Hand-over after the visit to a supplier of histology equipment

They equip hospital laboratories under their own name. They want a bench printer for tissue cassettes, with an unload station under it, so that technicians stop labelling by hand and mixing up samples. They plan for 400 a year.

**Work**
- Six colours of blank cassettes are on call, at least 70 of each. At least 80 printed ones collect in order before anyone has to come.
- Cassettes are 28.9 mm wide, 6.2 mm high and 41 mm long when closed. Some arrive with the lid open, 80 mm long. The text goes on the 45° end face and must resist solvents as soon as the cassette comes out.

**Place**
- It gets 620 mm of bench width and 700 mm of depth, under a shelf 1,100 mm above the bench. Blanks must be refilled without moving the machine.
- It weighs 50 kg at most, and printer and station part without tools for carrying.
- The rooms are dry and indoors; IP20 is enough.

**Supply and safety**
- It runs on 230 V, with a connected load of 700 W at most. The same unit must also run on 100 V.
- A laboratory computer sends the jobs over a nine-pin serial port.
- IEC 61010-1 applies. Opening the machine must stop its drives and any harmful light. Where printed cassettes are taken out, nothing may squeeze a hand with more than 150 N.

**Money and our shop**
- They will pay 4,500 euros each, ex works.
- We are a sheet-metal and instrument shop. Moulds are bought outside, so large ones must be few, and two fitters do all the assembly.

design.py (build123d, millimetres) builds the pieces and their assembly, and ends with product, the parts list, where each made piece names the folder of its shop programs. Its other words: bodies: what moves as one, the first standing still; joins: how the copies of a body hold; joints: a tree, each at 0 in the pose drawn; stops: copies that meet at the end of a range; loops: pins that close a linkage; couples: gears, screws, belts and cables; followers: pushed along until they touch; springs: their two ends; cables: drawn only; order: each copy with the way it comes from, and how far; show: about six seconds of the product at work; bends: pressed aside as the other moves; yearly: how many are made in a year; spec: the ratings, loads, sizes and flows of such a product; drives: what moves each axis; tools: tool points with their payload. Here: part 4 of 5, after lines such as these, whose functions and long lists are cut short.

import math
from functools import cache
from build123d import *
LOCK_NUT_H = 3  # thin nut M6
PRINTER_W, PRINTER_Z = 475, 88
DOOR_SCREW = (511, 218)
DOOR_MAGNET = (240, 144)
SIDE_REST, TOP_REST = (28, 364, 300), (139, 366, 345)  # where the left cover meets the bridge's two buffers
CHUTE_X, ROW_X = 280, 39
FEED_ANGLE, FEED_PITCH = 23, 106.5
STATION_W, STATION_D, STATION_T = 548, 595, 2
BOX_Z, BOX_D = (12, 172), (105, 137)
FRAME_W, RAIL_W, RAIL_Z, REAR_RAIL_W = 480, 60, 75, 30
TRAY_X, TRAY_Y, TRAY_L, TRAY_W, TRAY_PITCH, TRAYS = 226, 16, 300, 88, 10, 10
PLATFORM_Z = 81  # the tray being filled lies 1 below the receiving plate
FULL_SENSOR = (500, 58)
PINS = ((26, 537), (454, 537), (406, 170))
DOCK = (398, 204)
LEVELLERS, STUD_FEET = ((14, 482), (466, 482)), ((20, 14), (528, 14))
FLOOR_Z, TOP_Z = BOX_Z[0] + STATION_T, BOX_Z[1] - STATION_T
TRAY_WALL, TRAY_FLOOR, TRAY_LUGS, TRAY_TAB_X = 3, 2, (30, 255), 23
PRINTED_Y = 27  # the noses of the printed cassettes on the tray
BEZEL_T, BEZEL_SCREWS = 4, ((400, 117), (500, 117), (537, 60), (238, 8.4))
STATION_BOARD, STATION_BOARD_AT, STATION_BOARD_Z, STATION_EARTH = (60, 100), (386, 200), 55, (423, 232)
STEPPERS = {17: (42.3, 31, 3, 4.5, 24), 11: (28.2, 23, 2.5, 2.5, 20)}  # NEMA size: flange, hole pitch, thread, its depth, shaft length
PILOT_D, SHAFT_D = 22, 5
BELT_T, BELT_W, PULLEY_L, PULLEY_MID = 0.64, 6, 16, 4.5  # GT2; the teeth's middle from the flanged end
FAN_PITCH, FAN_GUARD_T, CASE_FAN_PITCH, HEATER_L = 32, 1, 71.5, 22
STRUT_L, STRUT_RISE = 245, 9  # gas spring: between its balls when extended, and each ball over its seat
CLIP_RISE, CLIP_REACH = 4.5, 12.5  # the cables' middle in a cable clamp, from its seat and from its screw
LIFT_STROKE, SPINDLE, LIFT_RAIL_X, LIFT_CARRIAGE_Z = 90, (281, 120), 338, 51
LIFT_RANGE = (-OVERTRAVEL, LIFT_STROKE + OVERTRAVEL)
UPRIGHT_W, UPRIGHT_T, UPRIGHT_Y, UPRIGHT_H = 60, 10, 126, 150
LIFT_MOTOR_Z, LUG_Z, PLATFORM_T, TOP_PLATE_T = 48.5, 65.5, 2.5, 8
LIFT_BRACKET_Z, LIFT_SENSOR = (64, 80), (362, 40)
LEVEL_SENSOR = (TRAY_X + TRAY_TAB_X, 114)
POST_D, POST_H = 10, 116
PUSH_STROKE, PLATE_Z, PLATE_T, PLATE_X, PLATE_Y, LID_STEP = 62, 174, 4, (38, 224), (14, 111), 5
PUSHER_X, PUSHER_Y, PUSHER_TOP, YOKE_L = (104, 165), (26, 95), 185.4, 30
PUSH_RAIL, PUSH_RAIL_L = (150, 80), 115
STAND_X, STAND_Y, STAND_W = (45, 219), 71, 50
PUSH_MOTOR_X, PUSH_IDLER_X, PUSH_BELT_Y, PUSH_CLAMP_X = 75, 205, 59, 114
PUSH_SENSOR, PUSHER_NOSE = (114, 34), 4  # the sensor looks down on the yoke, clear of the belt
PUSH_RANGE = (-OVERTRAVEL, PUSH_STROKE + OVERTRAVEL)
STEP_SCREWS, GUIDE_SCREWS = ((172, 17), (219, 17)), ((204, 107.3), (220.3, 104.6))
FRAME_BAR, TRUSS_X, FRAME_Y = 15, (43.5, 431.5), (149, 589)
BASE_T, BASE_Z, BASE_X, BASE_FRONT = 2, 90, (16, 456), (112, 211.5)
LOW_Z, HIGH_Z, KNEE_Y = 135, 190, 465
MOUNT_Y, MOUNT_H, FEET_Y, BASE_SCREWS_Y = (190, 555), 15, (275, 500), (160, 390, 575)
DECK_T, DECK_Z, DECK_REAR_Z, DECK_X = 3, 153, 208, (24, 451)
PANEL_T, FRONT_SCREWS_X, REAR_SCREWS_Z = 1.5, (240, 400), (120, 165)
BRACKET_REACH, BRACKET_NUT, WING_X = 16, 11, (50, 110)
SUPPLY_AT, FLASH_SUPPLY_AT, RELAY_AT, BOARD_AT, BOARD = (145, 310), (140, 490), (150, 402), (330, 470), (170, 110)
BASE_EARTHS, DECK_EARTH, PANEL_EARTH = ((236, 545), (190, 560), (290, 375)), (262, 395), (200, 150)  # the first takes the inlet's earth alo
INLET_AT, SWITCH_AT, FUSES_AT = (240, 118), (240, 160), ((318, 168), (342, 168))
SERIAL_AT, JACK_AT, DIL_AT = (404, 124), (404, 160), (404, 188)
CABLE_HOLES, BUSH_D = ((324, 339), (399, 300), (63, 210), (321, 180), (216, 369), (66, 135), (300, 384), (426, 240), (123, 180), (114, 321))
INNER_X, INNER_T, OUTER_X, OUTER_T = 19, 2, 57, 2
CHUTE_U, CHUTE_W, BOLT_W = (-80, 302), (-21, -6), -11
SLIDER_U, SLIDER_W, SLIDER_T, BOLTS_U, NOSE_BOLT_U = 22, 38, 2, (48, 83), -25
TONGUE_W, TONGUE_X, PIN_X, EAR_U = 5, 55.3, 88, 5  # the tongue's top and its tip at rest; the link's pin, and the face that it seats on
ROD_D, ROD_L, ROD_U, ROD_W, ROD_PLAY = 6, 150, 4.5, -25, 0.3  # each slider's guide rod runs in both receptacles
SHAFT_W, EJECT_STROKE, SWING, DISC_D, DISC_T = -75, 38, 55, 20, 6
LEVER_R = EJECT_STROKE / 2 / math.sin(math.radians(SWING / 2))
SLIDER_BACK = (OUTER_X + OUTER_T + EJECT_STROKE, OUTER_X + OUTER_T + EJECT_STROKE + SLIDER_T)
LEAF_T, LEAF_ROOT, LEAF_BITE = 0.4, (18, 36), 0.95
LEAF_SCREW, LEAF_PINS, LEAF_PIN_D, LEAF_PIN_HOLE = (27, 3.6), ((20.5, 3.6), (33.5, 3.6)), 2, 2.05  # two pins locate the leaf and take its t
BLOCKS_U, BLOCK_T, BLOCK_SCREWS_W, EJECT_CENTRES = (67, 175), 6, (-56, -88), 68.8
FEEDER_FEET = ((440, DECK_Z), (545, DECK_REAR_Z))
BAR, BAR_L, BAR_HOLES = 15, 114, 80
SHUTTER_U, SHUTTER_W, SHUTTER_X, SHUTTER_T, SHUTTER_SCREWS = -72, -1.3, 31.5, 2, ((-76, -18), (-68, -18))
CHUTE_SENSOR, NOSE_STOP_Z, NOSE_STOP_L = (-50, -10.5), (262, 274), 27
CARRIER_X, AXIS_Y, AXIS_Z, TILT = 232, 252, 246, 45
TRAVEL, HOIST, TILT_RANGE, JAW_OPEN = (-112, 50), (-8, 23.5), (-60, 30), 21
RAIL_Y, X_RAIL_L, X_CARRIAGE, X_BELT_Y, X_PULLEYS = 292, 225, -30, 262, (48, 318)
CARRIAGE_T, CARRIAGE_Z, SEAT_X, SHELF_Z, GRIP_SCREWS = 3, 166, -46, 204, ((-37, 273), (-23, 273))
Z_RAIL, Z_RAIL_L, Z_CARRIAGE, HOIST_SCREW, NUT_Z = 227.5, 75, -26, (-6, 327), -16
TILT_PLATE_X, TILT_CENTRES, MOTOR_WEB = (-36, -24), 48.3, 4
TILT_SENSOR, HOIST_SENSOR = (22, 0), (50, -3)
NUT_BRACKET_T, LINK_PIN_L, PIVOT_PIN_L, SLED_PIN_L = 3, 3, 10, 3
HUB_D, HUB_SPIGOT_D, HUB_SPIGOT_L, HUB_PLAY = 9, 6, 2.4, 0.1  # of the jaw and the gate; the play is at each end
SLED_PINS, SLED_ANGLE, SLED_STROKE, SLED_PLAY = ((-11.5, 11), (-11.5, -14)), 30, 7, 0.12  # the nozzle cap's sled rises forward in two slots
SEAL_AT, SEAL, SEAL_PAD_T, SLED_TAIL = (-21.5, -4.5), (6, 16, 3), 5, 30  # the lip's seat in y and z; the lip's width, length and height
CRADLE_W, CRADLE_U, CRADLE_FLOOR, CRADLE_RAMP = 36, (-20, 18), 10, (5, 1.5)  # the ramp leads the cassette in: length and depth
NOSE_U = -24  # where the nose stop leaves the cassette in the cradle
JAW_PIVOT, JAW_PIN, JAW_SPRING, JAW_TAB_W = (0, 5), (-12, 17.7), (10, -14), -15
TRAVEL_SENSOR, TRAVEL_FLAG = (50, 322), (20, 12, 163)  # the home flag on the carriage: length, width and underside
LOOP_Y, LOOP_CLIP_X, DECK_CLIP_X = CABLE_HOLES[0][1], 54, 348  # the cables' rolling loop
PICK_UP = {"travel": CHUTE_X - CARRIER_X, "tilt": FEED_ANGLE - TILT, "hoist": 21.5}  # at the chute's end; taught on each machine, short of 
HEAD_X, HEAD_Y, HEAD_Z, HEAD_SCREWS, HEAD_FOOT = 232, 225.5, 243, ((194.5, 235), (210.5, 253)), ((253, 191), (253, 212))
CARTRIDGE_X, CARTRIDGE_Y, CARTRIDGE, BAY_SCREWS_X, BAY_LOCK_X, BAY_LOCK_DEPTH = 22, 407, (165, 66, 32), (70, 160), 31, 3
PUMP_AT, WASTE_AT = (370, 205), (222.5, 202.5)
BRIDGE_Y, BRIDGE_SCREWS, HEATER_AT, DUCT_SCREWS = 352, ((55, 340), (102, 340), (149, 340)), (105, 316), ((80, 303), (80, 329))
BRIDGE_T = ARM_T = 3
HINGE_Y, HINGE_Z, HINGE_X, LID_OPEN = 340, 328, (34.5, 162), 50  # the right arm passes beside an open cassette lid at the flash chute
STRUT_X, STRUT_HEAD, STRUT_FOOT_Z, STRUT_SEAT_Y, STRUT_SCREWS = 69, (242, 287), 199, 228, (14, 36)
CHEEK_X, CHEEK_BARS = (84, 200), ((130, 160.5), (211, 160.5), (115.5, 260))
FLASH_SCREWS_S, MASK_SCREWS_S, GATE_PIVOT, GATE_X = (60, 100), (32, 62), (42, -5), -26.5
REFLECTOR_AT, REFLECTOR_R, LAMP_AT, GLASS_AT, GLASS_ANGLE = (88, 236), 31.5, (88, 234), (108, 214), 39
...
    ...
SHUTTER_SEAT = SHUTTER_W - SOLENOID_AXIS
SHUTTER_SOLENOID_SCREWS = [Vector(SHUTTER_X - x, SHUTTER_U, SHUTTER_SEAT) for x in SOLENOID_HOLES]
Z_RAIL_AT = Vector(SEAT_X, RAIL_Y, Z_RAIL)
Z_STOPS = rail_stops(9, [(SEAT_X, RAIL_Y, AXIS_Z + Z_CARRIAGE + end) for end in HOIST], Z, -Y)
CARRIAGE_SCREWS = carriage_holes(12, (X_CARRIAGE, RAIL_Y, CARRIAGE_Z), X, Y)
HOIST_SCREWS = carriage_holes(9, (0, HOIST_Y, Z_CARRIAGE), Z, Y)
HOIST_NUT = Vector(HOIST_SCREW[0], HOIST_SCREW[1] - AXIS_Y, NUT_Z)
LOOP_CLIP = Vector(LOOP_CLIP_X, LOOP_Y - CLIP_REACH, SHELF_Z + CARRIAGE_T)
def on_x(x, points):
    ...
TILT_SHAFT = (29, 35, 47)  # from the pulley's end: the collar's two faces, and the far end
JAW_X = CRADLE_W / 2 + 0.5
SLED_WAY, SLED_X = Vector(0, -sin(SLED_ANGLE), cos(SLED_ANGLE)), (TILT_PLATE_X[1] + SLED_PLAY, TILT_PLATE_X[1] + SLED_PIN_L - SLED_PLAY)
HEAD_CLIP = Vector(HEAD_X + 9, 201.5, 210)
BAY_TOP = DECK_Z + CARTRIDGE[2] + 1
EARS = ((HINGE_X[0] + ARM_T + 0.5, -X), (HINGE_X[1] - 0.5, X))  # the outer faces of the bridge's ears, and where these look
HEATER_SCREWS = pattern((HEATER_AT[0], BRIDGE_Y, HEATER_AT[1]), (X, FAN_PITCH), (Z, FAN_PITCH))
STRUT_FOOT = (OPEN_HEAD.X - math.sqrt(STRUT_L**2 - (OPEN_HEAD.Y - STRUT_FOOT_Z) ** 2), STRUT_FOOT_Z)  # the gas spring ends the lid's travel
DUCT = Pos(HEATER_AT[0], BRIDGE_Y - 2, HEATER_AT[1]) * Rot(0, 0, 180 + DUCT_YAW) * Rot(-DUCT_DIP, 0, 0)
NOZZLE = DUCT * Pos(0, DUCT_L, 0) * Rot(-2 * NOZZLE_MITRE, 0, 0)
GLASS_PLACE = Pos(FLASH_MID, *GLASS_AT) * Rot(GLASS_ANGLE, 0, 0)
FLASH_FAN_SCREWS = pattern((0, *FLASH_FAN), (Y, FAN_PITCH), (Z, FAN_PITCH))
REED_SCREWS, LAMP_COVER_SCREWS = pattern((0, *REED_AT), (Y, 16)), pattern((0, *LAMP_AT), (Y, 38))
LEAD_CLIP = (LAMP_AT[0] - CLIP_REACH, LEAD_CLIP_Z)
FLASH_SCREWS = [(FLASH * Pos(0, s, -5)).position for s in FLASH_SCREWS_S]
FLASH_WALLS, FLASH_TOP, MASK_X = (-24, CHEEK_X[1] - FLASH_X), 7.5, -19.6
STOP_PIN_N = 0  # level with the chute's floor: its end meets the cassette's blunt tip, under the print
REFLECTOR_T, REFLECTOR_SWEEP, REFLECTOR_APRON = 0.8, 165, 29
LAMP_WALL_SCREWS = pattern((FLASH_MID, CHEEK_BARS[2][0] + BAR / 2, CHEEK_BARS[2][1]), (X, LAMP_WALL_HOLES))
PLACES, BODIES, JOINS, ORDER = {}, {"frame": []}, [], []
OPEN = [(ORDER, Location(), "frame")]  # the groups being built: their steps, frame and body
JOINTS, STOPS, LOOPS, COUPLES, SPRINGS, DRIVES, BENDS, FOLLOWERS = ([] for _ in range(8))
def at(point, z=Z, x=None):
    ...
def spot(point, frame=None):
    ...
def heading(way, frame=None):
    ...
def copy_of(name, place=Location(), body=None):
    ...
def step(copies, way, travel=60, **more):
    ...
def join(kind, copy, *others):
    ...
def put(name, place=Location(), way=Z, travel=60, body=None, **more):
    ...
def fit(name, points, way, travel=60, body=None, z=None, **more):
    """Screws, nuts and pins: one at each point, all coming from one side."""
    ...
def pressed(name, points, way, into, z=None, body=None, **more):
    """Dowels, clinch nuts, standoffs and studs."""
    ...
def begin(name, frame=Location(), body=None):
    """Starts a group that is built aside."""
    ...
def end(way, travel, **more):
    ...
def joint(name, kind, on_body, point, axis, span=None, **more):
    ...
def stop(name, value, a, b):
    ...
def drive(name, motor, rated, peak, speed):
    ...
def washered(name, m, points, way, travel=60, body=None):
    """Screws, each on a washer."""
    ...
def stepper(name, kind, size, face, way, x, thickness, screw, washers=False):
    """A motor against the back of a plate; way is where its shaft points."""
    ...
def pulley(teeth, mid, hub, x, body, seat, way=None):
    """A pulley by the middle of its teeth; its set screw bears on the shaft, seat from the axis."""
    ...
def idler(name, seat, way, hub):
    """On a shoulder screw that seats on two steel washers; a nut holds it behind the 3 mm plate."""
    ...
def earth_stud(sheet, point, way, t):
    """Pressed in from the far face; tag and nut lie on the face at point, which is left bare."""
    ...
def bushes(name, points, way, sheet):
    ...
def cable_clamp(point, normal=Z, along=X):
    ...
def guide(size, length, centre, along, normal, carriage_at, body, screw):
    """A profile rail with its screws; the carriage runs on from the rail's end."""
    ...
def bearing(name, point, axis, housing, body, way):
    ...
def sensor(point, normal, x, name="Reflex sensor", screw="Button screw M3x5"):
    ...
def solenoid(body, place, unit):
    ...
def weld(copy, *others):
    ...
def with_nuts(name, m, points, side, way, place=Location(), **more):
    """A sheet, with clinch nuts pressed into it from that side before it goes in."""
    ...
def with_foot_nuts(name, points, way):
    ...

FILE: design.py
def build_station():
    begin("station shell")  # TIG welded, then powder coated
    shell = put("Station shell")
    floor = weld(with_foot_nuts("Station floor", STUD_FEET, -Z), shell)
    left_wall, right_wall = (weld(put(name, way=Y), shell, floor) for name in ("Left wall", "Right wall"))
    weld(with_nuts("Left top", 3, on(TOP_Z, BEZEL_SCREWS[3:]), -Z, Z), shell, left_wall)
    weld(with_nuts("Right top", 3, on(TOP_Z, BEZEL_SCREWS[:3]), -Z, Z), shell, right_wall)
    weld(put("Bezel ledge", way=Y), shell)
    rails = weld(with_foot_nuts("Left rail", LEVELLERS[:1], Y), shell, left_wall), weld(with_foot_nuts("Right rail", LEVELLERS[1:], Y), right_wall)
    weld(put("Rear rail", way=Y), *rails)
    end(Z, 10)
    for name, points in (("Levelling foot", LEVELLERS), ("Stud foot", STUD_FEET)):
        for x, y in points:
            begin(f"foot at {x}", Pos(x, y, 0))
            put(name)
            put("Thin nut M6", Pos(0, 0, BOX_Z[0] - LOCK_NUT_H))
            end(-Z, 60)
    fit("Centring pin", on(RAIL_Z, PINS), Z)
    fit("Screw M5x10", on(RAIL_Z - STATION_T, PINS), -Z, 90)
    bushes("Wall bush", [(WALL_HOLE[0], BOX_D[1], WALL_HOLE[1])], Y, right_wall)
    earth_stud(rails[1], (*STATION_EARTH, RAIL_Z - STATION_T), -Z, STATION_T)
    pressed("Clinch nut M3", shifted(DOCK_SCREWS, *DOCK, RAIL_Z - STATION_T), -Z, rails[1])
    put("Dock plug", Pos(*DOCK, RAIL_Z))
    fit("Button screw M3x6", shifted(DOCK_SCREWS, *DOCK, RAIL_Z + 2), Z)
    pressed("Standoff M3x20", shifted(STATION_BOARD_HOLES, *STATION_BOARD_AT, RAIL_Z), Z, rails[1], z=-Z)
    put("Station board", at((*STATION_BOARD_AT, STATION_BOARD_Z), -Z, X), -Z, 80)
    fit("Button screw M3x6", shifted(STATION_BOARD_HOLES, *STATION_BOARD_AT, STATION_BOARD_Z - 1.6), -Z, 80)

    begin("tray lift")
    put("Lift upright")
    carriage = guide(15, UPRIGHT_H, LIFT_RAIL_AT, Z, -Y, (LIFT_RAIL_X, UPRIGHT_Y, LIFT_CARRIAGE_Z), "lift", "Screw M3x12")
    stop("lift", LIFT_RANGE[0], carriage, fit("Screw M5x8", LIFT_STOP, -Y)[0])
    sensor((LIFT_SENSOR[0], UPRIGHT_Y, LIFT_SENSOR[1] + 8), -Y, -Z)
    put("Lift bracket", way=-X)
    fit("Screw M3x8", shifted(LIFT_BRACKET_SCREWS, -LIFT_BRACKET_T, 0, 0), -X)
    motor = stepper("lift spindle", "Lift", 17, (*SPINDLE, LIFT_MOTOR_Z), Z, -Y, LIFT_BRACKET_T, "Button screw M3x6")
    nut = put("Lift nut", Pos(*SPINDLE, LUG_Z), Z, 130, "lift")
    begin("platform", body="lift")
    pressed("Clinch nut M3", on(PLATFORM_Z - PLATFORM_T, PLATFORM_PINS), -Z, put("Platform"))
    fit("Button screw M3x5", on(PLATFORM_Z, PLATFORM_PINS), Z)
    end(Z, 150)
    fit("Screw M3x6", PLATFORM_SCREWS, -Y, 120, "lift")
    fit("Screw M3x6", shifted(LIFT_NUT_SCREWS, 0, 0, PLATFORM_T), Z, 130, "lift")
    plate = put("Spindle plate")
    fit("Button screw M4x16", on(UPRIGHT_TOP + TOP_PLATE_T, UPRIGHT_SCREWS), Z)
    join("press", bearing(685, (*SPINDLE, UPRIGHT_TOP + 2), Z, plate, "lift spindle", Z), motor[1])
    put("Fork sensor", at((*LEVEL_SENSOR, UPRIGHT_TOP), -Z, -X), -Z, 20)
    fit("Screw M3x12", on(UPRIGHT_TOP - 6, LEVEL_SCREWS), -Z, 20)
    joint("lift", "slide", "frame", (LIFT_RAIL_X, UPRIGHT_Y, LIFT_CARRIAGE_Z), Z, LIFT_RANGE)
    stop("lift", LIFT_RANGE[1], carriage, plate)
    COUPLES.append({"follows": "lift spindle", "drive": "lift", "ratio": -180, "between": [motor[1], nut], "unit": True})
    drive("lift", motor, 60, 120, 15)
    end(Z, 200)
    fit("Button screw M4x10", on(BOX_Z[0], UPRIGHT_SCREWS), -Z)
    put("Sensor post", Pos(*FULL_SENSOR, FLOOR_Z), travel=180)
    fit("Screw M5x10", on(BOX_Z[0], [FULL_SENSOR]), -Z)
    put("Full sensor", Pos(*FULL_SENSOR, FLOOR_Z + POST_H))

    begin("unload pusher")
    put("Receiving plate")
    carriage = guide(9, PUSH_RAIL_L, (*PUSH_RAIL, PLATE_UNDER), X, -Z, (YOKE_X, PUSH_RAIL[1], PLATE_UNDER), "pusher", "Screw M3x6")
    for value, screw in zip(PUSH_RANGE, fit("Screw M3x4", PUSH_STOPS, -Z)):
        stop("pusher", value, carriage, screw)
    sensor((*PUSH_SENSOR, PLATE_UNDER), -Z, -X)
    begin("yoke", body="pusher")
    pressed("Clinch nut M3", on(YOKE_Z + 2, CLAMP_SCREWS), Z, put("Yoke"))
    end(-Z, 60)
    washered("Button screw M3x5", 3, YOKE_SCREWS, -Z, body="pusher")
    put("Pusher", body="pusher")
    for y, way in ((PUSHER_Y[0] - 2, -Y), (PUSHER_Y[1] + 2, Y)):
        fit("Button screw M3x8", shifted(PUSHER_SCREWS, 0, y, 0), way, body="pusher")
    step([copy_of("Plate stand", Pos(x, STAND_Y, 0)) for x in STAND_X], -Z)
    fit("Countersunk screw M4x12", on(PLATE_Z, STAND_FEET), Z)
    put("Step strip")
    put("Guide strip")
    fit("Button screw M3x8", on(PLATE_UNDER, STEP_SCREWS + GUIDE_SCREWS), -Z, 180)
    begin("pusher drive")
    put("Pusher wall")
    motor = stepper("pusher rotor", "Small", 11, (PUSH_MOTOR_X, PUSH_WALL_Y - 3, PUSH_AXIS_Z), Y, -X, 3, "Button screw M2.5x5")
    wheel = pulley(20, (PUSH_MOTOR_X, PUSH_BELT_Y, PUSH_AXIS_Z), -Y, -X, "pusher rotor", SHAFT_D / 2, Y)
    free_wheel = idler("pusher idler", (PUSH_IDLER_X, PUSH_WALL_Y, PUSH_AXIS_Z), Y, -Y)
    belt = put("Pusher belt", at((PUSH_MOTOR_X, PUSH_BELT_Y, PUSH_AXIS_Z), Y, X), in_place="wound")
    end(-Z, 200)
    fit("Button screw M3x8", [(x, PUSH_WALL_Y - 3, z) for x in STAND_X for z in PUSH_WALL_SCREWS_Z], -Y)
    clamp = put("Belt clamp", Pos(PUSH_CLAMP_X, PUSH_BELT_Y, YOKE_Z - BELT_T - 2), Y, body="pusher", path=[[0, 0, -4], [0, 70, 0]])
    fit("Button screw M3x6", on(YOKE_Z - BELT_T - 2, CLAMP_SCREWS), -Z, body="pusher")
    joint("pusher", "slide", "frame", (YOKE_X, PUSH_RAIL[1], YOKE_Z), X, PUSH_RANGE)
    COUPLES.append({"follows": "pusher rotor", "drive": "pusher", "ratio": 9, "between": [wheel, clamp], "belt": belt})
    COUPLES.append({"follows": "pusher idler", "drive": "pusher rotor", "between": [free_wheel, wheel], "belt": belt})
    drive("pusher", motor, 5, 9, 100)
    end(Z, 200, path=[[0, 3, 0], [0, 0, 200]])
    fit("Button screw M4x10", on(BOX_Z[0], STAND_FEET), -Z)
    put("Bezel")
    fit("Button screw M3x6", on(BOX_Z[1] + 2, BEZEL_SCREWS), Z)
    below = "Platform-1"
    for k in range(TRAYS):
        below = join("rests", put("Tray", Pos(TRAY_X, TRAY_Y, PLATFORM_Z + k * TRAY_PITCH), Z, 130, "lift"), below)
    for k in range(10):
        join("rests", put("Yellow cassette", Pos(TRAY_X + 17.5 + k * 29, PRINTED_Y, PLATFORM_Z + (TRAYS - 1) * TRAY_PITCH + TRAY_FLOOR), body="lift"), below)
    return rails


def build_frame():
    begin("printer frame")  # MIG welded in a jig
    h, (y0, y1) = FRAME_BAR / 2, FRAME_Y
    ties = []
    for x in TRUSS_X:
        begin(f"truss at {x:.0f}")
        bottom = put("Bottom rail", Pos(x, y0, BASE_Z + h))
        posts = [weld(put(name, Pos(x, y, BASE_Z + FRAME_BAR) * Rot(90, 0, 0)), bottom) for name, y in (("Short post", y0 + h), ("Short post", KNEE_Y - 20), ("Tall post", y1 - h))]
        low = weld(put("Low rail", Pos(x, y0, LOW_Z - h)), *posts[:2])
        brace = weld(put("Brace", Pos(x, KNEE_Y + MITRE, LOW_Z - h) * Rot(45, 0, 0), Z + Y), low)
        ties.append((low, weld(put("High rail", Pos(x, HIGH_Y + MITRE, HIGH_Z - h), Z + Y), brace, posts[2])))
        if len(ties) == 1:
            end(Z, 10)
            front = weld(put("Front member", at((x + h, y0 + h, LOW_Z - h), -Y, -Z), X), low)
            rear = weld(put("Rear member", at((x + h, HIGH_Y + 15, HIGH_Z - h), Z, -Y), X), ties[0][1])
        else:
            end(X, 40)
    weld(front, ties[1][0])
    weld(rear, ties[1][1])
    end(Z, 10)
    begin("base")
    base = put("Base plate")
    pressed("Standoff M3x10", shifted(BOARD_HOLES, *BOARD_AT, PRINTER_Z), -Z, base, z=Z)
    pressed("Clinch nut M3", shifted(DOCK_SCREWS, *DOCK, PRINTER_Z), -Z, base)
    for point in on(BASE_Z, BASE_EARTHS):
        earth_stud(base, point, Z, BASE_T)
    put("Controller board", Pos(*BOARD_AT, PRINTER_Z + 10))
    fit("Button screw M3x6", shifted(BOARD_HOLES, *BOARD_AT, PRINTER_Z + 11.6), Z)
    put("Power supply", Pos(*SUPPLY_AT, BASE_Z))
    put("Flash supply", Pos(*FLASH_SUPPLY_AT, BASE_Z))
    put("Safety relay", Pos(*RELAY_AT, BASE_Z))
    fit("Screw M3x4", SUPPLY_SCREWS, -Z)
    fit("Button screw M3x8", RELAY_SCREWS, -Z)
    fit("Button screw M4x8", FLASH_SUPPLY_SCREWS, -Z)
    put("Dock socket", Pos(*DOCK, BASE_Z))
    fit("Button screw M3x6", shifted(DOCK_SCREWS, *DOCK, BASE_Z + 2), Z)
    end(-Z, 80)
    fit("Button screw M4x8", [(x, y, PRINTER_Z) for x in TRUSS_X for y in BASE_SCREWS_Y], -Z)
    feet = fit("Printer foot", [(x, y, RAIL_Z) for x in TRUSS_X for y in FEET_Y], -Z, z=Z)
    fit("Rubber mount", shifted(MOUNTS, 0, 0, -DECK_T - MOUNT_H), Z)
    return feet


def build_feeder():
    begin("feeder", FEED)
    put("Chute")
    put("Left inner plate", Pos(-INNER_X - INNER_T, 0, 0), -X)
    put("Chute cover", way=X)
    put("Right inner plate", Pos(INNER_X, 0, 0), X)
    for side in (-1, 1):
        fit("Button screw M4x10", [(side * (INNER_X + INNER_T), NOSE_BOLT_U, BOLT_W)], X * side)
    sensor((INNER_X + INNER_T, *CHUTE_SENSOR), X, Z, "Window sensor", "Button screw M3x8")
    put("Shutter bracket", way=X)
    fit("Button screw M3x10", across(SHUTTER_SCREWS, INNER_X + INNER_T + SHUTTER_T), X)
    place = Pos(SHUTTER_X, SHUTTER_U, SHUTTER_SEAT) * Rot(0, 0, 180)
    unit = step([copy_of("Solenoid", place), copy_of("Plunger", place, "shutter")], X, 80)
    washered("Screw M3x4", 3, shifted(SHUTTER_SOLENOID_SCREWS, 0, 0, -SHUTTER_T), -Z)
    solenoid("shutter", place, unit)
    receptacles = []
    for side in (-1, 1):
        receptacles += step([copy_of("Receptacle", Pos(side * ROW_X, u, 0) * Rot(-FEED_ANGLE, 0, 0)) for u in STATIONS], X * side)
    put("Outer plate", Pos(-OUTER_X - OUTER_T, 0, 0), -X)
    put("Outer plate", Pos(OUTER_X, 0, 0), X)
    for side in (-1, 1):
        fit("Screw M4x50", [(side * (OUTER_X + OUTER_T), u, BOLT_W) for u in BOLTS], X * side, 80)

    begin("ejector shaft")
    shaft = put("Ejector shaft", at((0, SHAFT_U[0], SHAFT_W), Y, X), body="ejector")
    joint("ejector", "hinge", "frame", (0, BLOCKS_U[0], SHAFT_W), Y)
    levers = {}

    def pinned(name, face, x, pin_way, way):
        """A disc that slides onto the shaft and takes its cross pin."""
        disc = put(name, at(face, -Y, x), way, 260, "ejector")
        join("press", put("Spring pin", at(face - Y * (DISC_T / 2), pin_way), pin_way, 22, "ejector"), disc, shaft)
        return disc

    def freewheel(k, side, way):
        """Inner disc, and outer disc with its leaf."""
        number, face, arm, notch = freewheel_place(k, side)
        body, centre = f"lever {number}", Vector(0, face, SHAFT_W)
        inner = lambda: pinned("Inner disc", centre - Y * 0.5, notch, notch, way)
        disc = inner() if way.Y > 0 else None
        begin(body, at(centre, -Y, arm), body)
        outer = put("Outer disc")
        pressed("Insert M3x6", [(LEVER_R, 0, -DISC_T)], -Z, outer)
        leaf = put("Leaf")
        pressed("Leaf pin", on(LEAF_T, LEAF_PINS), Z, outer)
        fit("Button screw M3x6", on(LEAF_T, [LEAF_SCREW]), Z)
        end(way, 260)
        BENDS.append([leaf, disc or inner()])
        joint(body, "hinge", "frame", centre, Y, (0, SWING), after={f"cassette {number}": EJECT_STROKE})
        levers[k, side] = (number, centre + arm * LEVER_R + Y * DISC_T)

    def collar(k, way):
        put("Shaft collar", at((0, SLIDERS[k] + 5.3, SHAFT_W), Y, -Z), way, 260, "ejector")
        fit("Set screw M3x5", [(0, SLIDERS[k] + 7.8, SHAFT_W - 9)], -Z, 12, "ejector")

    def block(name, u, way):
        begin(name.lower())
        piece = put(name, Pos(0, u, 0))
        join("press", bearing(688, (0, u + (way.Y > 0), SHAFT_W), Y, piece, "ejector", way), shaft)
        if name == "Front block":
            sensor(ZERO_SENSOR + Y * u, -Y, -X)
        else:
            motor.extend(stepper("ejector rotor", "Large", 17, (0, u, EJECT_MOTOR_W), Y, -X, BLOCK_T, "Button screw M3x10", washers=True))
        end(way, 260)

    motor = []
    block("Front block", BLOCKS_U[0], -Y)
    put("Spacer 8x6", at((0, FLAG_U, SHAFT_W), Y), -Y, 100, "ejector")
    pinned("Flag", Vector(0, FLAG_U, SHAFT_W), X, -Z, -Y)
    collar(0, -Y)
    for side in (1, -1):
        freewheel(0, side, -Y)
    for k in (1, 2):
        for side in (-1, 1):
            freewheel(k, side, Y)
        collar(k, Y)
        if k == 1:
            block("Rear block", BLOCKS_U[1], Y)
            put("Spacer 8x2", at((0, BLOCKS_U[1] + BLOCK_T, SHAFT_W), Y), Y, 100, "ejector")
            belt_u = BLOCKS_U[1] + BLOCK_T + 2 + PULLEY_MID
            large = pulley(60, (0, belt_u, SHAFT_W), Y, X, "ejector", 4)
            small = pulley(20, (0, belt_u, EJECT_MOTOR_W), Y, -X, "ejector rotor", 2)
            belt = put("Ejector belt", at((0, belt_u, SHAFT_W), Y, -Z), in_place="wound")
    COUPLES.append({"follows": "ejector rotor", "drive": "ejector", "between": [small, large], "belt": belt})
    drive("ejector", motor, 0.5, 0.8, 360)
    end(-Z, 220)
    for side in (-1, 1):
        fit("Button screw M3x8", across(BLOCK_SCREWS, side * (OUTER_X + OUTER_T)), X * side)

    for (k, side), (number, pin) in levers.items():
        slider, link, u, out = f"slider {number}", f"link {number}", SLIDERS[k], X * side
        spring = put("Return spring", at((side * (INNER_X + INNER_T), u, BOLT_W), out), out, 90)
        begin(slider, Pos(0, u, 0) * Rot(0, 0, 90 - 90 * side), slider)
        piece = put("Slider")
        put("Guide rod", at((SLIDER_BACK[0], ROD_U, ROD_W), -X), -X)
        fit("Screw M3x8", [(SLIDER_BACK[1], ROD_U, ROD_W)], X)
        end(out, ROD_L + 20)
        stop(slider, 0, piece, fit("Spring rod", [(side * SLIDER_BACK[1], u, BOLT_W)], out, 110)[0])
        stop(slider, EJECT_STROKE, piece, f"Outer plate-{1 + (side > 0)}")
        eye = Vector(side * PIN_X, u + side * EAR_U, SHAFT_W)
        reach = Vector(eye.X - pin.X, 0, eye.Z - pin.Z)
        put("Link", at(pin + Y * 0.5, Y, reach), reach.normalized(), 120, link)
        fit("Link pin", [pin + Y * LINK_PIN_L], Y, 14, f"lever {number}", path=[spot(move, Rot(FEED_ANGLE, 0, 0)) for move in (Y * 10, X * side * 12, -Z * 130)])
        fit("Link pin", [eye + Y * (LINK_PIN_L * side)], Y * side, 14, slider)
        joint(link, "hinge", f"lever {number}", pin + Y * 1.5, Y)
        joint(slider, "slide", "frame", (side * ROW_X, u + side * ROD_U, ROD_W), -out, (0, EJECT_STROKE))
        LOOPS.append({"between": [link, slider], "at": spot(eye + Y * (1.5 * side)), "axis": heading(Y)})
        SPRINGS.append({"copy": spring, "from": ["frame", spot((side * (INNER_X + INNER_T), u, BOLT_W))], "to": [slider, spot((side * SLIDER_BACK[0], u, BOLT_W))]})
    feet = [Vector(0, *to_feed(y, z + BAR / 2)) for y, z in FEEDER_FEET]
    step([copy_of("Cross bar", Pos(p) * Rot(-FEED_ANGLE, 0, 0)) for p in feet], -Z)
    for side in (-1, 1):
        fit("Button screw M4x10", shifted(feet, side * (OUTER_X + OUTER_T), 0, 0), X * side)
    end(Z, 260)
    fit("Button screw M4x12", shifted(DECK_BAR_SCREWS[:4], 0, 0, -DECK_T), -Z)
    return receptacles


def build_carrier():
    centre = Vector(CARRIER_X + X_CARRIAGE, RAIL_Y, DECK_Z)
    runner = guide(12, X_RAIL_L, X_RAIL_AT, X, Z, centre, "travel", "Screw M3x8")
    for value, screw in zip(TRAVEL, fit("Screw M4x6", X_STOPS, Z)):
        stop("travel", value, runner, screw)
    sensor((*TRAVEL_SENSOR, DECK_Z), Z, X)
    motor = stepper("travel rotor", "Large", 17, (X_PULLEYS[1], X_BELT_Y, DECK_Z - DECK_T), Z, X, DECK_T, "Button screw M3x6")
    belt_z = DECK_Z + 2 + PULLEY_MID
    wheel = pulley(20, (X_PULLEYS[1], X_BELT_Y, belt_z), Z, X, "travel rotor", 2)
    free_wheel = idler("travel idler", (X_PULLEYS[0], X_BELT_Y, DECK_Z), Z, Z)
    cable_clamp(DECK_CLIP)
    belt = put("Travel belt", Pos(X_PULLEYS[0], X_BELT_Y, belt_z), in_place="wound")
    joint("travel", "slide", "frame", centre, X, TRAVEL)
    begin("carriage", Pos(CARRIER_X, 0, 0), "travel")
    put("Carriage")
    grip = put("Belt grip", way=-Z)
    fit("Button screw M3x8", on(CARRIAGE_Z + CARRIAGE_T, GRIP_SCREWS), Z)
    hoist = stepper("hoist screw", "Hoist", 11, (*HOIST_SCREW, SHELF_Z), Z, Y, CARRIAGE_T, "Button screw M2.5x5")
    cable_clamp(LOOP_CLIP)
    nut = put("Hoist nut", Pos(*HOIST_SCREW, AXIS_Z + NUT_Z) * Rot(0, 0, 90), body="hoist")
    end(Z, 140)
    OPEN.append((OPEN[-1][0], Pos(CARRIER_X, 0, 0), "travel"))
    fit("Button screw M3x6", shifted(CARRIAGE_SCREWS, 0, 0, CARRIAGE_T), Z, 120)
    slide = guide(9, Z_RAIL_L, Z_RAIL_AT, Z, X, (SEAT_X, RAIL_Y, AXIS_Z + Z_CARRIAGE), "hoist", "Screw M3x6")
    for value, screw in zip(HOIST, fit("Screw M3x4", Z_STOPS, X)):
        stop("hoist", value, slide, screw)
    joint("hoist", "slide", "travel", (SEAT_X, RAIL_Y, AXIS_Z + Z_CARRIAGE), Z, HOIST, after={name: PICK_UP[name] for name in ("travel", "tilt")})
    OPEN.pop()
    COUPLES.append({"follows": "travel rotor", "drive": "travel", "ratio": -9, "between": [wheel, grip], "belt": belt})
    COUPLES.append({"follows": "travel idler", "drive": "travel rotor", "between": [free_wheel, wheel], "belt": belt})
    COUPLES.append({"follows": "hoist screw", "drive": "hoist", "ratio": -180, "between": [hoist[1], nut], "unit": True})
    drive("travel", motor, 25, 50, 300)
    drive("hoist", hoist, 25, 50, 40)

    x0, x1 = TILT_PLATE_X
    axis = Pos(CARRIER_X, AXIS_Y, AXIS_Z)
    begin("tilt unit", axis, "hoist")
    plate = put("Tilt plate")
    rings = [bearing(688, (x, 0, 0), X, plate, "tilt", X) for x in (x1 - 10, x1 - 5)]
    motor = stepper("tilt rotor", "Small", 11, (x0 + MOTOR_WEB, 0, -TILT_CENTRES), -X, -Z, MOTOR_WEB, "Button screw M2.5x6")
    sensor((x1, *TILT_SENSOR), X, -Y)
    sensor((x0, *HOIST_SENSOR), -X, Z)
    begin("capping sled", body="cap")
    holder = put("Seal holder")
    join("glue", put("Sealing lip", at((sum(TILT_PLATE_X) / 2, *SEAL_AT), -Y, X), -Y), holder)
    end(X, 40)
    pins = fit("Sled pin", across(SLED_PINS, x1 + SLED_PIN_L), X)
    joint("cap", "slide", "hoist", (sum(SLED_X) / 2, *SLED_PINS[0]), SLED_WAY, (0, SLED_STROKE))
    for value in (0, SLED_STROKE):
        stop("cap", value, holder, pins[0])
    FOLLOWERS.append({"joint": "cap", "between": [holder, "Head bracket-1"], "toward": -1})
    begin("cradle", Rot(TILT, 0, 0), "tilt")
    put("Cradle")
    shaft = join("press", put("Tilt shaft", at((x1 - TILT_SHAFT[0], 0, 0), X), -X), *rings)
    fit("Set screw M3x5", [(6 - CRADLE_W / 2, 9, 0)], Y, 25)
    spring = put("Jaw spring", at((*JAW_SPRING, 0), -Z), -Z)
    cassette = put("Yellow cassette", Pos(0, NOSE_U, CRADLE_FLOOR))
    begin("jaw", body="jaw")
    jaw = put("Jaw")
    pin = pressed("Dowel 3x12", across([JAW_PIN], JAW_X + 2), X, jaw, z=-X)[0]
    pressed("Pivot hub", across([JAW_PIVOT], CRADLE_W / 2 + HUB_PLAY), X, jaw)
    end(X, 40)
    fit("Pivot pin", across([JAW_PIVOT], CRADLE_W / 2 + PIVOT_PIN_L), X)
    join("rests", cassette, "Cradle-1")
    joint("jaw", "hinge", "tilt", (JAW_X + 1, *JAW_PIVOT), -X, (0, JAW_OPEN), holds_by=[pin, cassette])
    stop("jaw", 0, pin, cassette)
    FOLLOWERS.append({"joint": "jaw", "between": ["Jaw-1", "Right inner plate-1", "Right cheek-1"], "toward": -1})
    SPRINGS.append({"copy": spring, "from": ["tilt", spot((*JAW_SPRING, 0))], "to": ["jaw", spot((*JAW_SPRING, JAW_TAB_W))]})
    end(X, 60)
    belt_x = x0 - 2 - PULLEY_MID
    large = pulley(60, (belt_x, 0, 0), -X, Z, "tilt", 4)
    small = pulley(20, (belt_x, 0, -TILT_CENTRES), -X, -Z, "tilt rotor", SHAFT_D / 2)
    belt = put("Tilt belt", at((belt_x, 0, 0), X, -Z), in_place="wound")
    joint("tilt", "hinge", "hoist", (x1, 0, 0), X, TILT_RANGE)
    COUPLES.append({"follows": "tilt rotor", "drive": "tilt", "between": [small, large], "belt": belt})
    drive("tilt", motor, 0.09, 0.18, 180)
    end(Z, 120)
    put("Nut bracket", axis, body="hoist")
    washered("Screw M3x18", 3, shifted(on_x(x1 + NUT_BRACKET_T, HOIST_SCREWS), CARRIER_X, AXIS_Y, AXIS_Z), X, body="hoist")
    fit("Button screw M3x6", shifted(pattern(HOIST_NUT, (Y, 14)), CARRIER_X, AXIS_Y, AXIS_Z + NUT_BRACKET_T), Z, body="hoist")


def reed_switch(x):
    """On the left face of a cheek."""
    put("Reed switch", at((x, *REED_AT), -X, -Y), -X)
    fit("Button screw M3x8", shifted(REED_SCREWS, x - 4, 0, 0), -X)


def build_flash_unit():
    begin("flash unit")
    left = put("Left cheek", Pos(CHEEK_X[0], 0, 0))
    pressed("Clinch nut M3", on_x(CHEEK_X[0] + 2, FLASH_FAN_SCREWS + REED_SCREWS), X, left)
    fit("Hexagon standoff", across([STRUT_FOOT], CHEEK_X[0]), -X)
    fit("Nylon nut M6", across([STRUT_FOOT], CHEEK_X[0] + 2), X)
    step([copy_of("Cross bar", Pos(FLASH_MID, y, z)) for y, z in CHEEK_BARS], X)
    fit("Button screw M4x10", across(CHEEK_BARS, CHEEK_X[0]), -X)
    put("Lamp socket", Pos(CHEEK_X[0] + 2, *LAMP_AT), X)
    fit("Button screw M3x8", shifted(LAMP_SCREWS, CHEEK_X[0], *LAMP_AT), -X)
    join("press", put("Flash tube", Pos(CHEEK_X[0] + 2, *LAMP_AT), X), "Lamp socket-1")
    cable_clamp(Vector(CHEEK_X[0], *LEAD_CLIP), -X, Z)
    put("Fan", at((CHEEK_X[0], *FLASH_FAN), -X, Y), -X)
    put("Fan guard", at((CHEEK_X[0] - 10, *FLASH_FAN), -X, Y), -X)
    fit("Screw M3x16", shifted(FLASH_FAN_SCREWS, CHEEK_X[0] - 10 - FAN_GUARD_T, 0, 0), -X)
    reed_switch(CHEEK_X[0])
    begin("flash chute", FLASH)
    put("Flash chute")
    pressed("Clinch nut M3", [(0, 44, FLASH_TOP + 1)], Z, put("Mask"))
    fit("Button screw M3x6", [(MASK_X, s, FLASH_TOP + 1) for s in MASK_SCREWS_S], Z)
    sensor((0, 44, FLASH_TOP + 2.5), Z, -Y, "Window sensor", "Screw M3x4")
    begin("gate", body="gate")
    gate = put("Gate")
    pressed("Dowel 3x12", [(0, -3, STOP_PIN_N)], -Y, gate, z=Y)
    pressed("Pivot hub", across([GATE_PIVOT], FLASH_WALLS[0] - HUB_PLAY), -X, gate)
    end(-Y, 60)
    fit("Pivot pin", across([GATE_PIVOT], FLASH_WALLS[0] - PIVOT_PIN_L), -X)
    joint("gate", "hinge", "frame", (GATE_X + 1, *GATE_PIVOT), X)
    end(X, 60)
    begin("right cheek")
    right = put("Right cheek", Pos(CHEEK_X[1], 0, 0))
    pressed("Clinch nut M3", on_x(CHEEK_X[1] + 2, REED_SCREWS), X, right)
    reed_switch(CHEEK_X[1])
    end(X, 60)
    fit("Button screw M4x10", across(CHEEK_BARS, CHEEK_X[1] + 2) + on_x(CHEEK_X[1] + 2, FLASH_SCREWS), X)
    put("Lamp cover", Pos(CHEEK_X[1] + 2, 0, 0), X)
    fit("Button screw M3x5", on_x(CHEEK_X[1] + 3, LAMP_COVER_SCREWS), X)
    seats = [join("glue", put("Glass seat", GLASS_PLACE * Pos(side * (BAR_L / 2 + 1), 0, 0), X * side), piece) for side, piece in ((-1, left), (1, right))]
    join("press", put("Shielding glass", GLASS_PLACE, -X, 140), *seats)
    put("Reflector", way=Z - Y * 4, travel=90)
    put("Lamp wall")
    fit("Button screw M3x6", shifted(LAMP_WALL_SCREWS, 0, LAMP_WALL_T, 0), Y, 30)
    buffers = fit("Lid buffer", shifted(BAR_SCREWS, FLASH_MID, CHEEK_BARS[2][0], REFLECTOR_AT[1] + REFLECTOR_R + REFLECTOR_T + FEET["Lid buffer"][1]), Z, z=-Z)
    unit = step([copy_of("Solenoid", GATE_SOLENOID), copy_of("Plunger", GATE_SOLENOID, "gate plunger")], -Z)
    eye = GATE_AXIS - Z * GATE_ARM
    pressed("Grooved pin", [eye - X * 0.4], -X, unit[1], body="gate plunger")
    end(Z, 150)
    fit("Button screw M4x12", shifted(DECK_BAR_SCREWS[4:], 0, 0, -DECK_T), -Z)
    washered("Button screw M3x5", 3, shifted(GATE_SOLENOID_SCREWS, 0, 0, -DECK_T), -Z)
    solenoid("gate plunger", GATE_SOLENOID, unit)
    LOOPS.append({"between": ["gate", "gate plunger"], "type": "slot", "at": spot(eye + X), "axis": [1, 0, 0], "along": [0, 0, 1]})
    stop("lid", 0, "Lid-1", buffers[0])

def build_ink_and_dryer():
    put("Head bracket", way=-Y, travel=90)
    washered("Button screw M4x10", 4, on(DECK_Z + 3, HEAD_FOOT), Z, 120)
    put("Print head", Pos(HEAD_X, HEAD_Y, HEAD_Z))
    fit("Button screw M3x8", across(HEAD_SCREWS, HEAD_X + 9), X)
    cable_clamp(HEAD_CLIP, X, -Z)
    for name, place in (("Purge pump", PUMP_AT), ("Ink coupling", NEEDLE_AT)):
        put(name, Pos(*place, DECK_Z))
    fit("Button screw M3x8", shifted(UNIT_SCREWS, 0, 0, -DECK_T), -Z)
    for point, along in HOSE_CLIPS:
        cable_clamp(point, Z, along)
    join("rests", put("Waste collector", Pos(*WASTE_AT, DECK_Z), path=[[0, 0, 4], [0, -12, 0], [0, 0, 32], [0, -100, 0]]), "Deck-1")
    pressed("Clinch nut M4", [(BAY_LOCK_X, CARTRIDGE_Y, BAY_TOP + PANEL_T)], Z, put("Cartridge bay"))
    fit("Button screw M3x5", shifted(BAY_SCREWS, 0, 0, PANEL_T), Z)
    put("Ink cartridge", Pos(CARTRIDGE_X, CARTRIDGE_Y, DECK_Z), -X, 200)
    fit("Thumb screw", [(BAY_LOCK_X, CARTRIDGE_Y, DECK_Z + CARTRIDGE[2] - BAY_LOCK_DEPTH + 8)], Z)
    put("Bridge")
    fit("Button screw M4x8", on(DECK_Z + BRIDGE_T, BRIDGE_SCREWS), Z)
    for rest, way in ((SIDE_REST, -X), (TOP_REST, Z)):
        fit("Lid buffer", [rest], way, z=-way)
    put("Air heater", at((HEATER_AT[0], BRIDGE_Y + BRIDGE_T, HEATER_AT[1]), Y, X), Y)
    put("Fan", at((HEATER_AT[0], BRIDGE_Y + BRIDGE_T + HEATER_L, HEATER_AT[1]), Y, X), Y)
    put("Fan guard", at((HEATER_AT[0], BRIDGE_Y + BRIDGE_T + HEATER_L + 10, HEATER_AT[1]), Y, X), Y)
    fit("Screw M3x35", shifted(HEATER_SCREWS, 0, BRIDGE_T + HEATER_L + 10 + FAN_GUARD_T, 0), Y)
    begin("drying duct")  # TIG welded
    plate = put("Duct flange")
    duct = weld(put("Duct", DUCT, -Y), plate)
    weld(put("Duct nozzle", NOZZLE, -Z - Y), duct)
    end(Z, 60)
    fit("Button screw M3x5", [(x, BRIDGE_Y - 2, z) for x, z in DUCT_SCREWS], -Y)


def build_covers():
    put("Front panel", way=-Y)
    fit("Button screw M4x6", [(x, FRAME_Y[0] - PANEL_T, LOW_Z - FRAME_BAR / 2) for x in FRONT_SCREWS_X], -Y)
    put("Door guard", way=-X)
    fit("Button screw M4x8", across(GUARD_SCREWS, GUARD_X), -X)
    outside = FRAME_Y[1] + PANEL_T
    begin("rear panel")
    panel = put("Rear panel")
    earth_stud(panel, (PANEL_EARTH[0], FRAME_Y[1], PANEL_EARTH[1]), -Y, PANEL_T)
    for name, (x, z) in PANEL_AT.items():
        join("snap", put(name, at((x, outside, z), Y, -X), Y), panel)
    for name, points in (("Fuse holder", FUSES_AT), ("Alarm jack", [JACK_AT])):
        for copy in fit(name, [(x, outside, z) for x, z in points], Y):
            join("snap", copy, panel)
    put("Case fan", at((CASE_FAN[0], FRAME_Y[1], CASE_FAN[1]), -Y, X), -Y)  # it draws the lamp's and the dryer's heat out of the housing
    fit("Screw M4x35", shifted(CASE_FAN_SCREWS, 0, PANEL_T, 0), Y)
    fit("Nylon nut M4", shifted(CASE_FAN_SCREWS, 0, -25, 0), -Y)
    end(Y, 80)
    fit("Button screw M4x6", [(x, outside, z) for x, z in REAR_SCREWS], Y)

    begin("gas spring", body="lid")
    head, foot = across((STRUT_HEAD, STRUT_FOOT), STRUT_X)
    along, spare, ball = (foot - head).normalized(), STRUT_L - (foot - head).length, X * -STRUT_RISE
    put("Strut bracket")
    strut = step([copy_of("Gas spring stud", at(head, -X, along)), copy_of("Gas spring tube", at(head, -X, along), "strut tube"),
                  copy_of("Gas spring rod", at(head - along * spare, -X, along), "strut rod"), copy_of("Gas spring stud", at(foot, -X, along), "frame")], -X)
    fit("Nylon nut M6", [head + X * ARM_T], X)
    end(-X, 120)
    begin("lid", body="lid")
    lid = put("Lid")
    pressed("Insert M3x6", LID_BOSSES, Y, lid)
    step([copy_of("Hinge arm", Pos(x, HINGE_Y, HINGE_Z)) for x in HINGE_X], Y)
    fit("Button screw M3x8", shifted(ARM_BOSSES, 0, ARM_T, 0), Y)
    magnet_y = REED_AT[0] - MAGNET_AHEAD
    for x in MAGNET_X:
        join("glue", put("Magnet", at((x, magnet_y, hood_ceiling(magnet_y)), Y * HOOD_RISE - Z), -Z), lid)
    end(Z, 160, path=[[0, -5, 0], [0, 0, 160]])
    for x, out in EARS:
        seat = Vector(x, HINGE_Y, HINGE_Z) + out * 0.5
        fit("Hinge pin", [seat - out * SHOULDER_SCREWS["Hinge pin"][1]], -out, 16, "lid")
    fit("Button screw M3x8", shifted(STRUT_BOSSES, 0, ARM_T, 0), Y, body="lid", path=[[0, 20, 0], [0, 0, -30], [-140, 0, 0]])
    joint("lid", "hinge", "frame", (HINGE_X[0], HINGE_Y, HINGE_Z), -X, (0, LID_OPEN), holds_by=strut[1:3])
    joint("strut tube", "hinge", "lid", head + ball, X)
    joint("strut rod", "slide", "strut tube", foot + ball, along)
    LOOPS.append({"between": ["strut rod", "frame"], "type": "ball", "at": spot(foot + ball), "axis": [1, 0, 0]})
    stop("lid", LID_OPEN, *strut[1:3])

    for side, name in ((-1, "Left cover"), (1, "Right cover")):
        faces, inward = [face for face, _, _ in cover_fixings(side)], X * -side
        begin(name.lower())
        cover = put(name)
        pressed("Insert M4x8", faces, inward, cover)
        for face, up, _ in cover_fixings(side):
            with_nuts("Cover bracket", 4, [(BRACKET_NUT, 0, 2)], Z, inward, at(face - up * BRACKET_REACH, up, inward))
        fit("Button screw M4x8", [face + inward * 2 for face in faces], inward)
        if side < 0:
            pressed("Insert M4x8", [(DOOR_T, *DOOR_SCREW)], -X, cover)
            join("glue", put("Magnet", at((DOOR_T, *DOOR_MAGNET), X), -X), cover)
        else:
            plane = keypad_plane()
            keypad = step([copy_of("Keypad", Location(plane)), copy_of("Display", Location(plane) * Pos(*DISPLAY, 0.4))], plane.z_dir)
            join("glue", keypad[0], cover)
        end(-inward, 260)
    fit("Button screw M4x6", on(PRINTER_Z, BASE_BRACKETS), -Z)
    fit("Button screw M4x6", [(x, outside, z) for x, z in REAR_BRACKETS], Y)
    fit("Button screw M4x6", shifted(FRONT_BRACKETS, 0, -PANEL_T, 0), -Y)
    put("Door", way=-X)
    fit("Door screw", [(0, *DOOR_SCREW)], -X)


def build_magazines(receptacles):
    loads = ("Yellow stack left", "White stack", "Blue stack", "Yellow stack right", "White stack", "Blue stack")
    places = [FEED * Pos(side * ROW_X, u, 0) * Rot(-FEED_ANGLE, 0, 0) for side in (-1, 1) for u in STATIONS]
    for number, place, load, receptacle in zip((1, 3, 5, 2, 4, 6), places, loads, receptacles):
        begin(f"magazine {number}", place)
        foot = join("rests", put("Magazine foot"), receptacle)
        tube = join("glue", put("Magazine tube"), foot)
        insert = join("rests", put("Magazine insert", travel=570), foot)
        for rivet in fit("Snap rivet", RIVETS, Y, 12):
            join("snap", join("snap", rivet, tube), insert)
        seat, inward = Pos(0, 0.6, 0.6 * tan(FEED_ANGLE)), X if number % 2 else -X
        lowest, stack = f"cassette {number}", f"stack {number}"
        cassette = put(load.split()[0] + " cassette", seat * Rot(FEED_ANGLE, 0, 0), travel=570, body=lowest)
        joint(lowest, "slide", "frame", (0, 18, 11), inward, (0, EJECT_STROKE), lifts_off=True)
        FOLLOWERS.append({"joint": lowest, "between": [cassette, BODIES[f"slider {number}"][0]], "pushed": True})
        put(load, seat, travel=570, body=stack)
        joint(stack, "slide", "frame", (0, 18, 200), Z, (0, 570), loose=True)
        end(Z, 650)


def build():
    rails = build_station()
    begin("printer")
    feet = build_frame()
    begin("mechanism")
    deck = put("Deck")
    pressed("Clinch nut M4", shifted(DECK_NUTS, 0, 0, -DECK_T), -Z, deck)
    earth_stud(deck, (*DECK_EARTH, DECK_Z - DECK_T), -Z, DECK_T)
    bushes("Deck bush", on(DECK_Z, CABLE_HOLES), Z, deck)
    fit("Screw M3x4", WASTE_SCREWS, Z)
    build_carrier()
    build_flash_unit()
    build_ink_and_dryer()
    receptacles = build_feeder()
    end(Z, 200)
    fit("Button screw M4x6", MOUNTS, Z)
    build_covers()
    end(Z, 150)
    for k, foot in enumerate(feet):
        join("rests", foot, rails[k // 2])
    build_magazines(receptacles)


build()


# ---- Wiring
# Rails: mains 100-240 V, 5 A, from the inlet through both fuses and the two-pole switch to the power supply, and on through the safety relay to the flash supply;
#   24 V, 6.5 A from the power supply to the controller board: as standby 24 V, 1 A, for both boards' converters, the relay's coil, fans and alarm,
#   and through the safety relay's contact, 5.5 A, for the drivers, the solenoids, the pump, the heater and the head, 1.5 A of it through the dock to the station board's drivers;
#   fuses on the controller board: dock 2 A, heater 3 A, head 0.5 A, solenoids and pump 1 A, and 1.5 A for the standby loads;
#   5 V, 1 A from a converter on each board for the logic, the sensors and the keypad;
#   900 V and the trigger pulse from the flash supply to the tube, on three silicone leads rated 10 kV.
# The mains carries 170 W for the power supply and 80 W while the flash supply charges: 2.5 A at 100 V, or about 4 A without power factor correction.
# Travel, ejector, hoist and tilt motors: one TMC2226 each on the controller board, set to 1.5, 1.1, 0.7 and 0.7 A.
# Lift and pusher motors: one TMC2226 each on the station board, 0.55 and 0.7 A; the lift's current limits its force at the grip notch.
# Shutter, gate, pump, dryer fan, flash fan and the heater: one low-side MOSFET each. The case fan runs whenever the printer is on. The head takes 24 V and SPI.
# Zero, chute, travel, hoist, tilt and mask sensors go to the controller's inputs; pusher, lift, level and full sensors to the station board's.
# The lid is guarded by two channels, each with its own reed switch and magnet. The lid switch lies in the enable lines of the flash supply and the drivers.
#   The guard switch feeds the safety relay's coil, so the open lid also breaks the flash supply's mains and all 24 V but the standby.
#   The controller compares the relay's break contact with the lid switch, and doesn't start while they disagree.
# The lid clears the trays up to lift 60: from higher, the controller lowers the stack to there whenever it pauses or reports a jam.
# Earth: from the inlet to its own stud on the base, and from two more studs to both supplies, the rear panel, the deck and, through the dock, the station.
# Ink: from the cartridge through the pump, which stands open while printing, to the head. To purge, the pump presses ink out of the nozzles into the waste tray.
# Each cable has the name of its plug on the board. Neighbours with as many poles but other voltages take plugs of different series.
CONTROLLER_PLUGS = {  # x, y, poles, angle
    "supply": (-76, -33.5, 2, -90), "heater": (-77, -10, 4, 90), "flash": (-77, 6, 4, 90), "lid switch": (-77, 20, 2, 90), "case fan": (-77, 32, 2, 90),
    "relay contact": (-76, -23.5, 2, 90), "guard switch": (28, 18, 2, 0), "relay": (30, 4, 4, 0),
    "dock": (77, -28, 6, 90), "keypad": (77, -10, 4, 90), "head": (77, 9, 6, 90), "serial": (16, 47, 3, 0), "alarm": (29, 47, 2, 0), "DIL switch": (50, 47, 7, 0),
    **{f"{name} motor": (x, -47, 4, 0) for name, x in (("travel", -58), ("ejector", -22), ("hoist", 22), ("tilt", 58))},
    **{name: (-66 + 12 * k, 47, 2, 0) for k, name in enumerate(("shutter", "gate", "pump", "dryer fan", "flash fan"))},
    **{f"{name} sensor": (60, -8 + 9 * k, 3, 0) for k, name in enumerate(("zero", "chute", "travel", "hoist", "tilt"))}, "mask sensor": (76, 37, 3, 0)}
STATION_PLUGS = {"lift motor": (-23, 21, 4, -90), "pusher motor": (-23, -3, 4, -90), "link": (0, -43, 6, 0), "pusher sensor": (20, 28, 3, 0),
                 **{f"{name} sensor": (-13 + 13 * k, 44, 3, 0) for k, name in enumerate(("lift", "level", "full"))}}
PLUG_H, POLE_PITCH, CABLE_D, MAINS_D = 9, 2.5, 3, 2.4  # CABLE_D: a bundle of cores, a high-voltage lead or an ink hose
CABLES = []


def terminal(copy, point, way):
    """A point of a copy, and the way that its lead leaves it."""
    name, _, number = copy.rpartition("-")
    place = PLACES[name][int(number) - 1]
    return Vector(spot(point, place)), Vector(heading(way, place))


def plug(name, pole=None):
    """The middle of a plug's top, or one of its poles."""
    board, plugs = ("Controller board-1", CONTROLLER_PLUGS) if name in CONTROLLER_PLUGS else ("Station board-1", STATION_PLUGS)
    x, y, poles, angle = plugs[name]
    aside = 0 if pole is None else (pole - (poles - 1) / 2) * POLE_PITCH
    return terminal(board, (x + aside * cos(angle), y + aside * sin(angle), PLUG_H), Z)


def motor_socket(copy, size, length):
    return terminal(copy, (0, -STEPPERS[size][0] / 2 - 3, 5 - length), -Y)


def sensor_plug(copy, side=1):
    return terminal(copy, (8, 4 * side, 3.5), Y * side)


def supply_screw(copy, size, k):
    return terminal(copy, (size[0] / 2 - 6, 8 * k, 16), Z)


def relay_screw(x, y):
    return terminal("Safety relay-1", (x, y, RELAY[2]), Z)


def panel_tag(copy, x, y, depth):
    return terminal(copy, (x, y, -depth), -Z)


def bends(corners, body="frame", radius=3 * CABLE_D):
    """Where a cable enters and leaves each bend of its way."""
    corners = [Vector(c) for c in corners]
    corners = [c for c, after in zip(corners, corners[1:] + [corners[-1] + X]) if (after - c).length > 0.01]
    ways = [(b - a).normalized() for a, b in zip(corners, corners[1:])]
    points = [(corners[0], ways[0])]
    for corner, before, after in zip(corners[1:], ways, ways[1:]):
        reach = radius * tan(before.get_angle(after) / 2)
        points += [(corner - before * reach, before), (corner + after * reach, after)] if reach > 0.05 else []
    points.append((corners[-1], ways[-1]))
    points = [p for p, before in zip(points, [None] + points) if not before or (p[0] - before[0]).length > 1]
    return [[body, [round(v, 1) for v in point], [round(v, 3) for v in way]] for point, way in points]


def laid(start, finish, moves):
    """The corners of a way. Each move runs along one axis, to its number, or without one to the far end's place."""
    first, last = (point + way * (3 * CABLE_D + 0.1) for point, way in (start, finish))
    corners = [list(first)]
    for move in moves.split():
        axis = "xyz".index(move[0])
        corners.append([float(move[1:] or list(last)[axis]) if k == axis else v for k, v in enumerate(corners[-1])])
    return [start[0], *corners[:-1], last, finish[0]]


def loop_start(k):
    """Where the carrier's cables rise from the deck into their rolling loop."""
    return Vector(CABLE_HOLES[0][0], LOOP_Y - 4.5 + 3 * k, DECK_Z - 6), -Z


def carrier_loop(k, finish, moves, held=None):
    """From the deck's clamp round the rolling loop to the carriage's, and on to the far end; after so many held points it flexes with the hoist."""
    (x, y, z), low, high, far = loop_start(k)[0], DECK_Z + CLIP_RISE, LOOP_CLIP.Z + CLIP_RISE, 420
    loop = bends([(x, y, z), (x, y, low), (far, y, low), (far, y, high), (far - 10, y, high)])
    rest = bends(laid((Vector(CARRIER_X + LOOP_CLIP_X + 6, y, high), -X), finish, moves), "travel")
    return loop[1:-1] + [["hoist" if held and number >= held else body, *point] for number, (body, *point) in enumerate(rest)]


def earth_lug(number, side):
    return terminal(f"Earth tag-{number}", (9 * side, 0, 1), Z)


def cores(way, count, d, starts=None):
    """A bundle along the way, one core for each pole; they keep their places side by side, and spread to the poles at the ends."""
    side, bundle = math.ceil(math.sqrt(count)), []
    for k in range(count):
        i, j = k % side, k // side
        shift, through = (Vector(i, j, (i + j) % side) - Vector(1, 1, 1) * ((side - 1) / 2)) * d, []
        for number, (body, point, along) in enumerate(way):
            spread = (shift - Vector(along) * shift.dot(Vector(along))) * (POLE_PITCH / d)
            place = starts[k] if starts and number == 0 else Vector(point) + (spread if number in (0, len(way) - 1) else shift)
            through.append([body, [round(v, 2) for v in place], along])
        bundle.append({"d": d, "finish": f"{CORE_COLOURS[k]} plastic", "through": through})
    return bundle


CORE_COLOURS = ("#c02020", "#151515", "#eeeeee", "#e87818", "#808080", "#7030a0", "#e890b0")
BROWN, BLUE, EARTH, HOSE, HARNESS, POWER_PAIR = "#6a3a1a plastic", "#1a4ac0 plastic", "#9ac020 plastic", "black rubber", "harness", "power pair"
HIGH_VOLTAGE, FLASH_LEADS = "#b03020 rubber", ("anode", "cathode", "trigger")
INLET_L, INLET_N, INLET_E = (panel_tag("Mains inlet-1", x, y, 24) for x, y in ((-7, -3), (7, -3), (0, 5)))
WIRING = {  # the two ends, and what runs between them
    "live to fuse": (INLET_L, panel_tag("Fuse holder-1", 0, 0, 32), BROWN),
    "neutral to fuse": (INLET_N, panel_tag("Fuse holder-2", 0, 0, 32), BLUE),
    "live to switch": (panel_tag("Fuse holder-1", 0, 4.5, 32), panel_tag("Mains switch-1", -6, -9, 24), BROWN),
    "neutral to switch": (panel_tag("Fuse holder-2", 0, 4.5, 32), panel_tag("Mains switch-1", 6, -9, 24), BLUE),
    "switched live": (panel_tag("Mains switch-1", -6, 9, 24), supply_screw("Power supply-1", SUPPLY, 4), BROWN),
    "live to relay": (supply_screw("Power supply-1", SUPPLY, 5), relay_screw(-28, -8), BROWN),
    "live to flash supply": (relay_screw(-28, 8), supply_screw("Flash supply-1", FLASH_SUPPLY, 4), BROWN),
    "switched neutral": (panel_tag("Mains switch-1", 6, 9, 24), supply_screw("Flash supply-1", FLASH_SUPPLY, 3), BLUE),
    "earth": (INLET_E, earth_lug(2, 1), EARTH),
    "earth to flash supply": (earth_lug(3, 1), supply_screw("Flash supply-1", FLASH_SUPPLY, 2), EARTH),
    "earth to rear panel": (earth_lug(3, -1), earth_lug(6, 1), EARTH),
    "earth to deck": (earth_lug(4, -1), earth_lug(5, -1), EARTH),
    "earth to dock": (earth_lug(4, 1), terminal("Dock socket-1", (-15, 0, 8), Z), EARTH),
    "earth to station": (panel_tag("Dock plug-1", 15, 0, 4), earth_lug(1, 1), EARTH),
    **{f"{core} to power supply": (supply_screw("Flash supply-1", FLASH_SUPPLY, -k), supply_screw("Power supply-1", SUPPLY, 4 - k), colour) for k, (core, colour) in enumerate((("neutral", BLUE), ("earth", EARTH)), 1)},
    "supply": (plug("supply"), supply_screw("Power supply-1", SUPPLY, 0), POWER_PAIR),
    "relay contact": (plug("relay contact"), relay_screw(8, 0), POWER_PAIR),
    "flash": (plug("flash"), supply_screw("Flash supply-1", FLASH_SUPPLY, -3), HARNESS),
    **{f"flash {lead}": (terminal("Flash supply-1", (-60 + 8 * k, -FLASH_SUPPLY[1] / 2, 42), -Y), terminal("Lamp socket-1", (-2 - CLIP_RISE, LEAD_PITCH * (k - 1), -LAMP_BOOT[1] / 2), -Z), HIGH_VOLTAGE)
       for k, lead in enumerate(FLASH_LEADS)},
    **{name: (plug(name), loop_start(k), HARNESS) for k, name in enumerate(("hoist motor", "tilt motor", "tilt sensor", "hoist sensor"))},
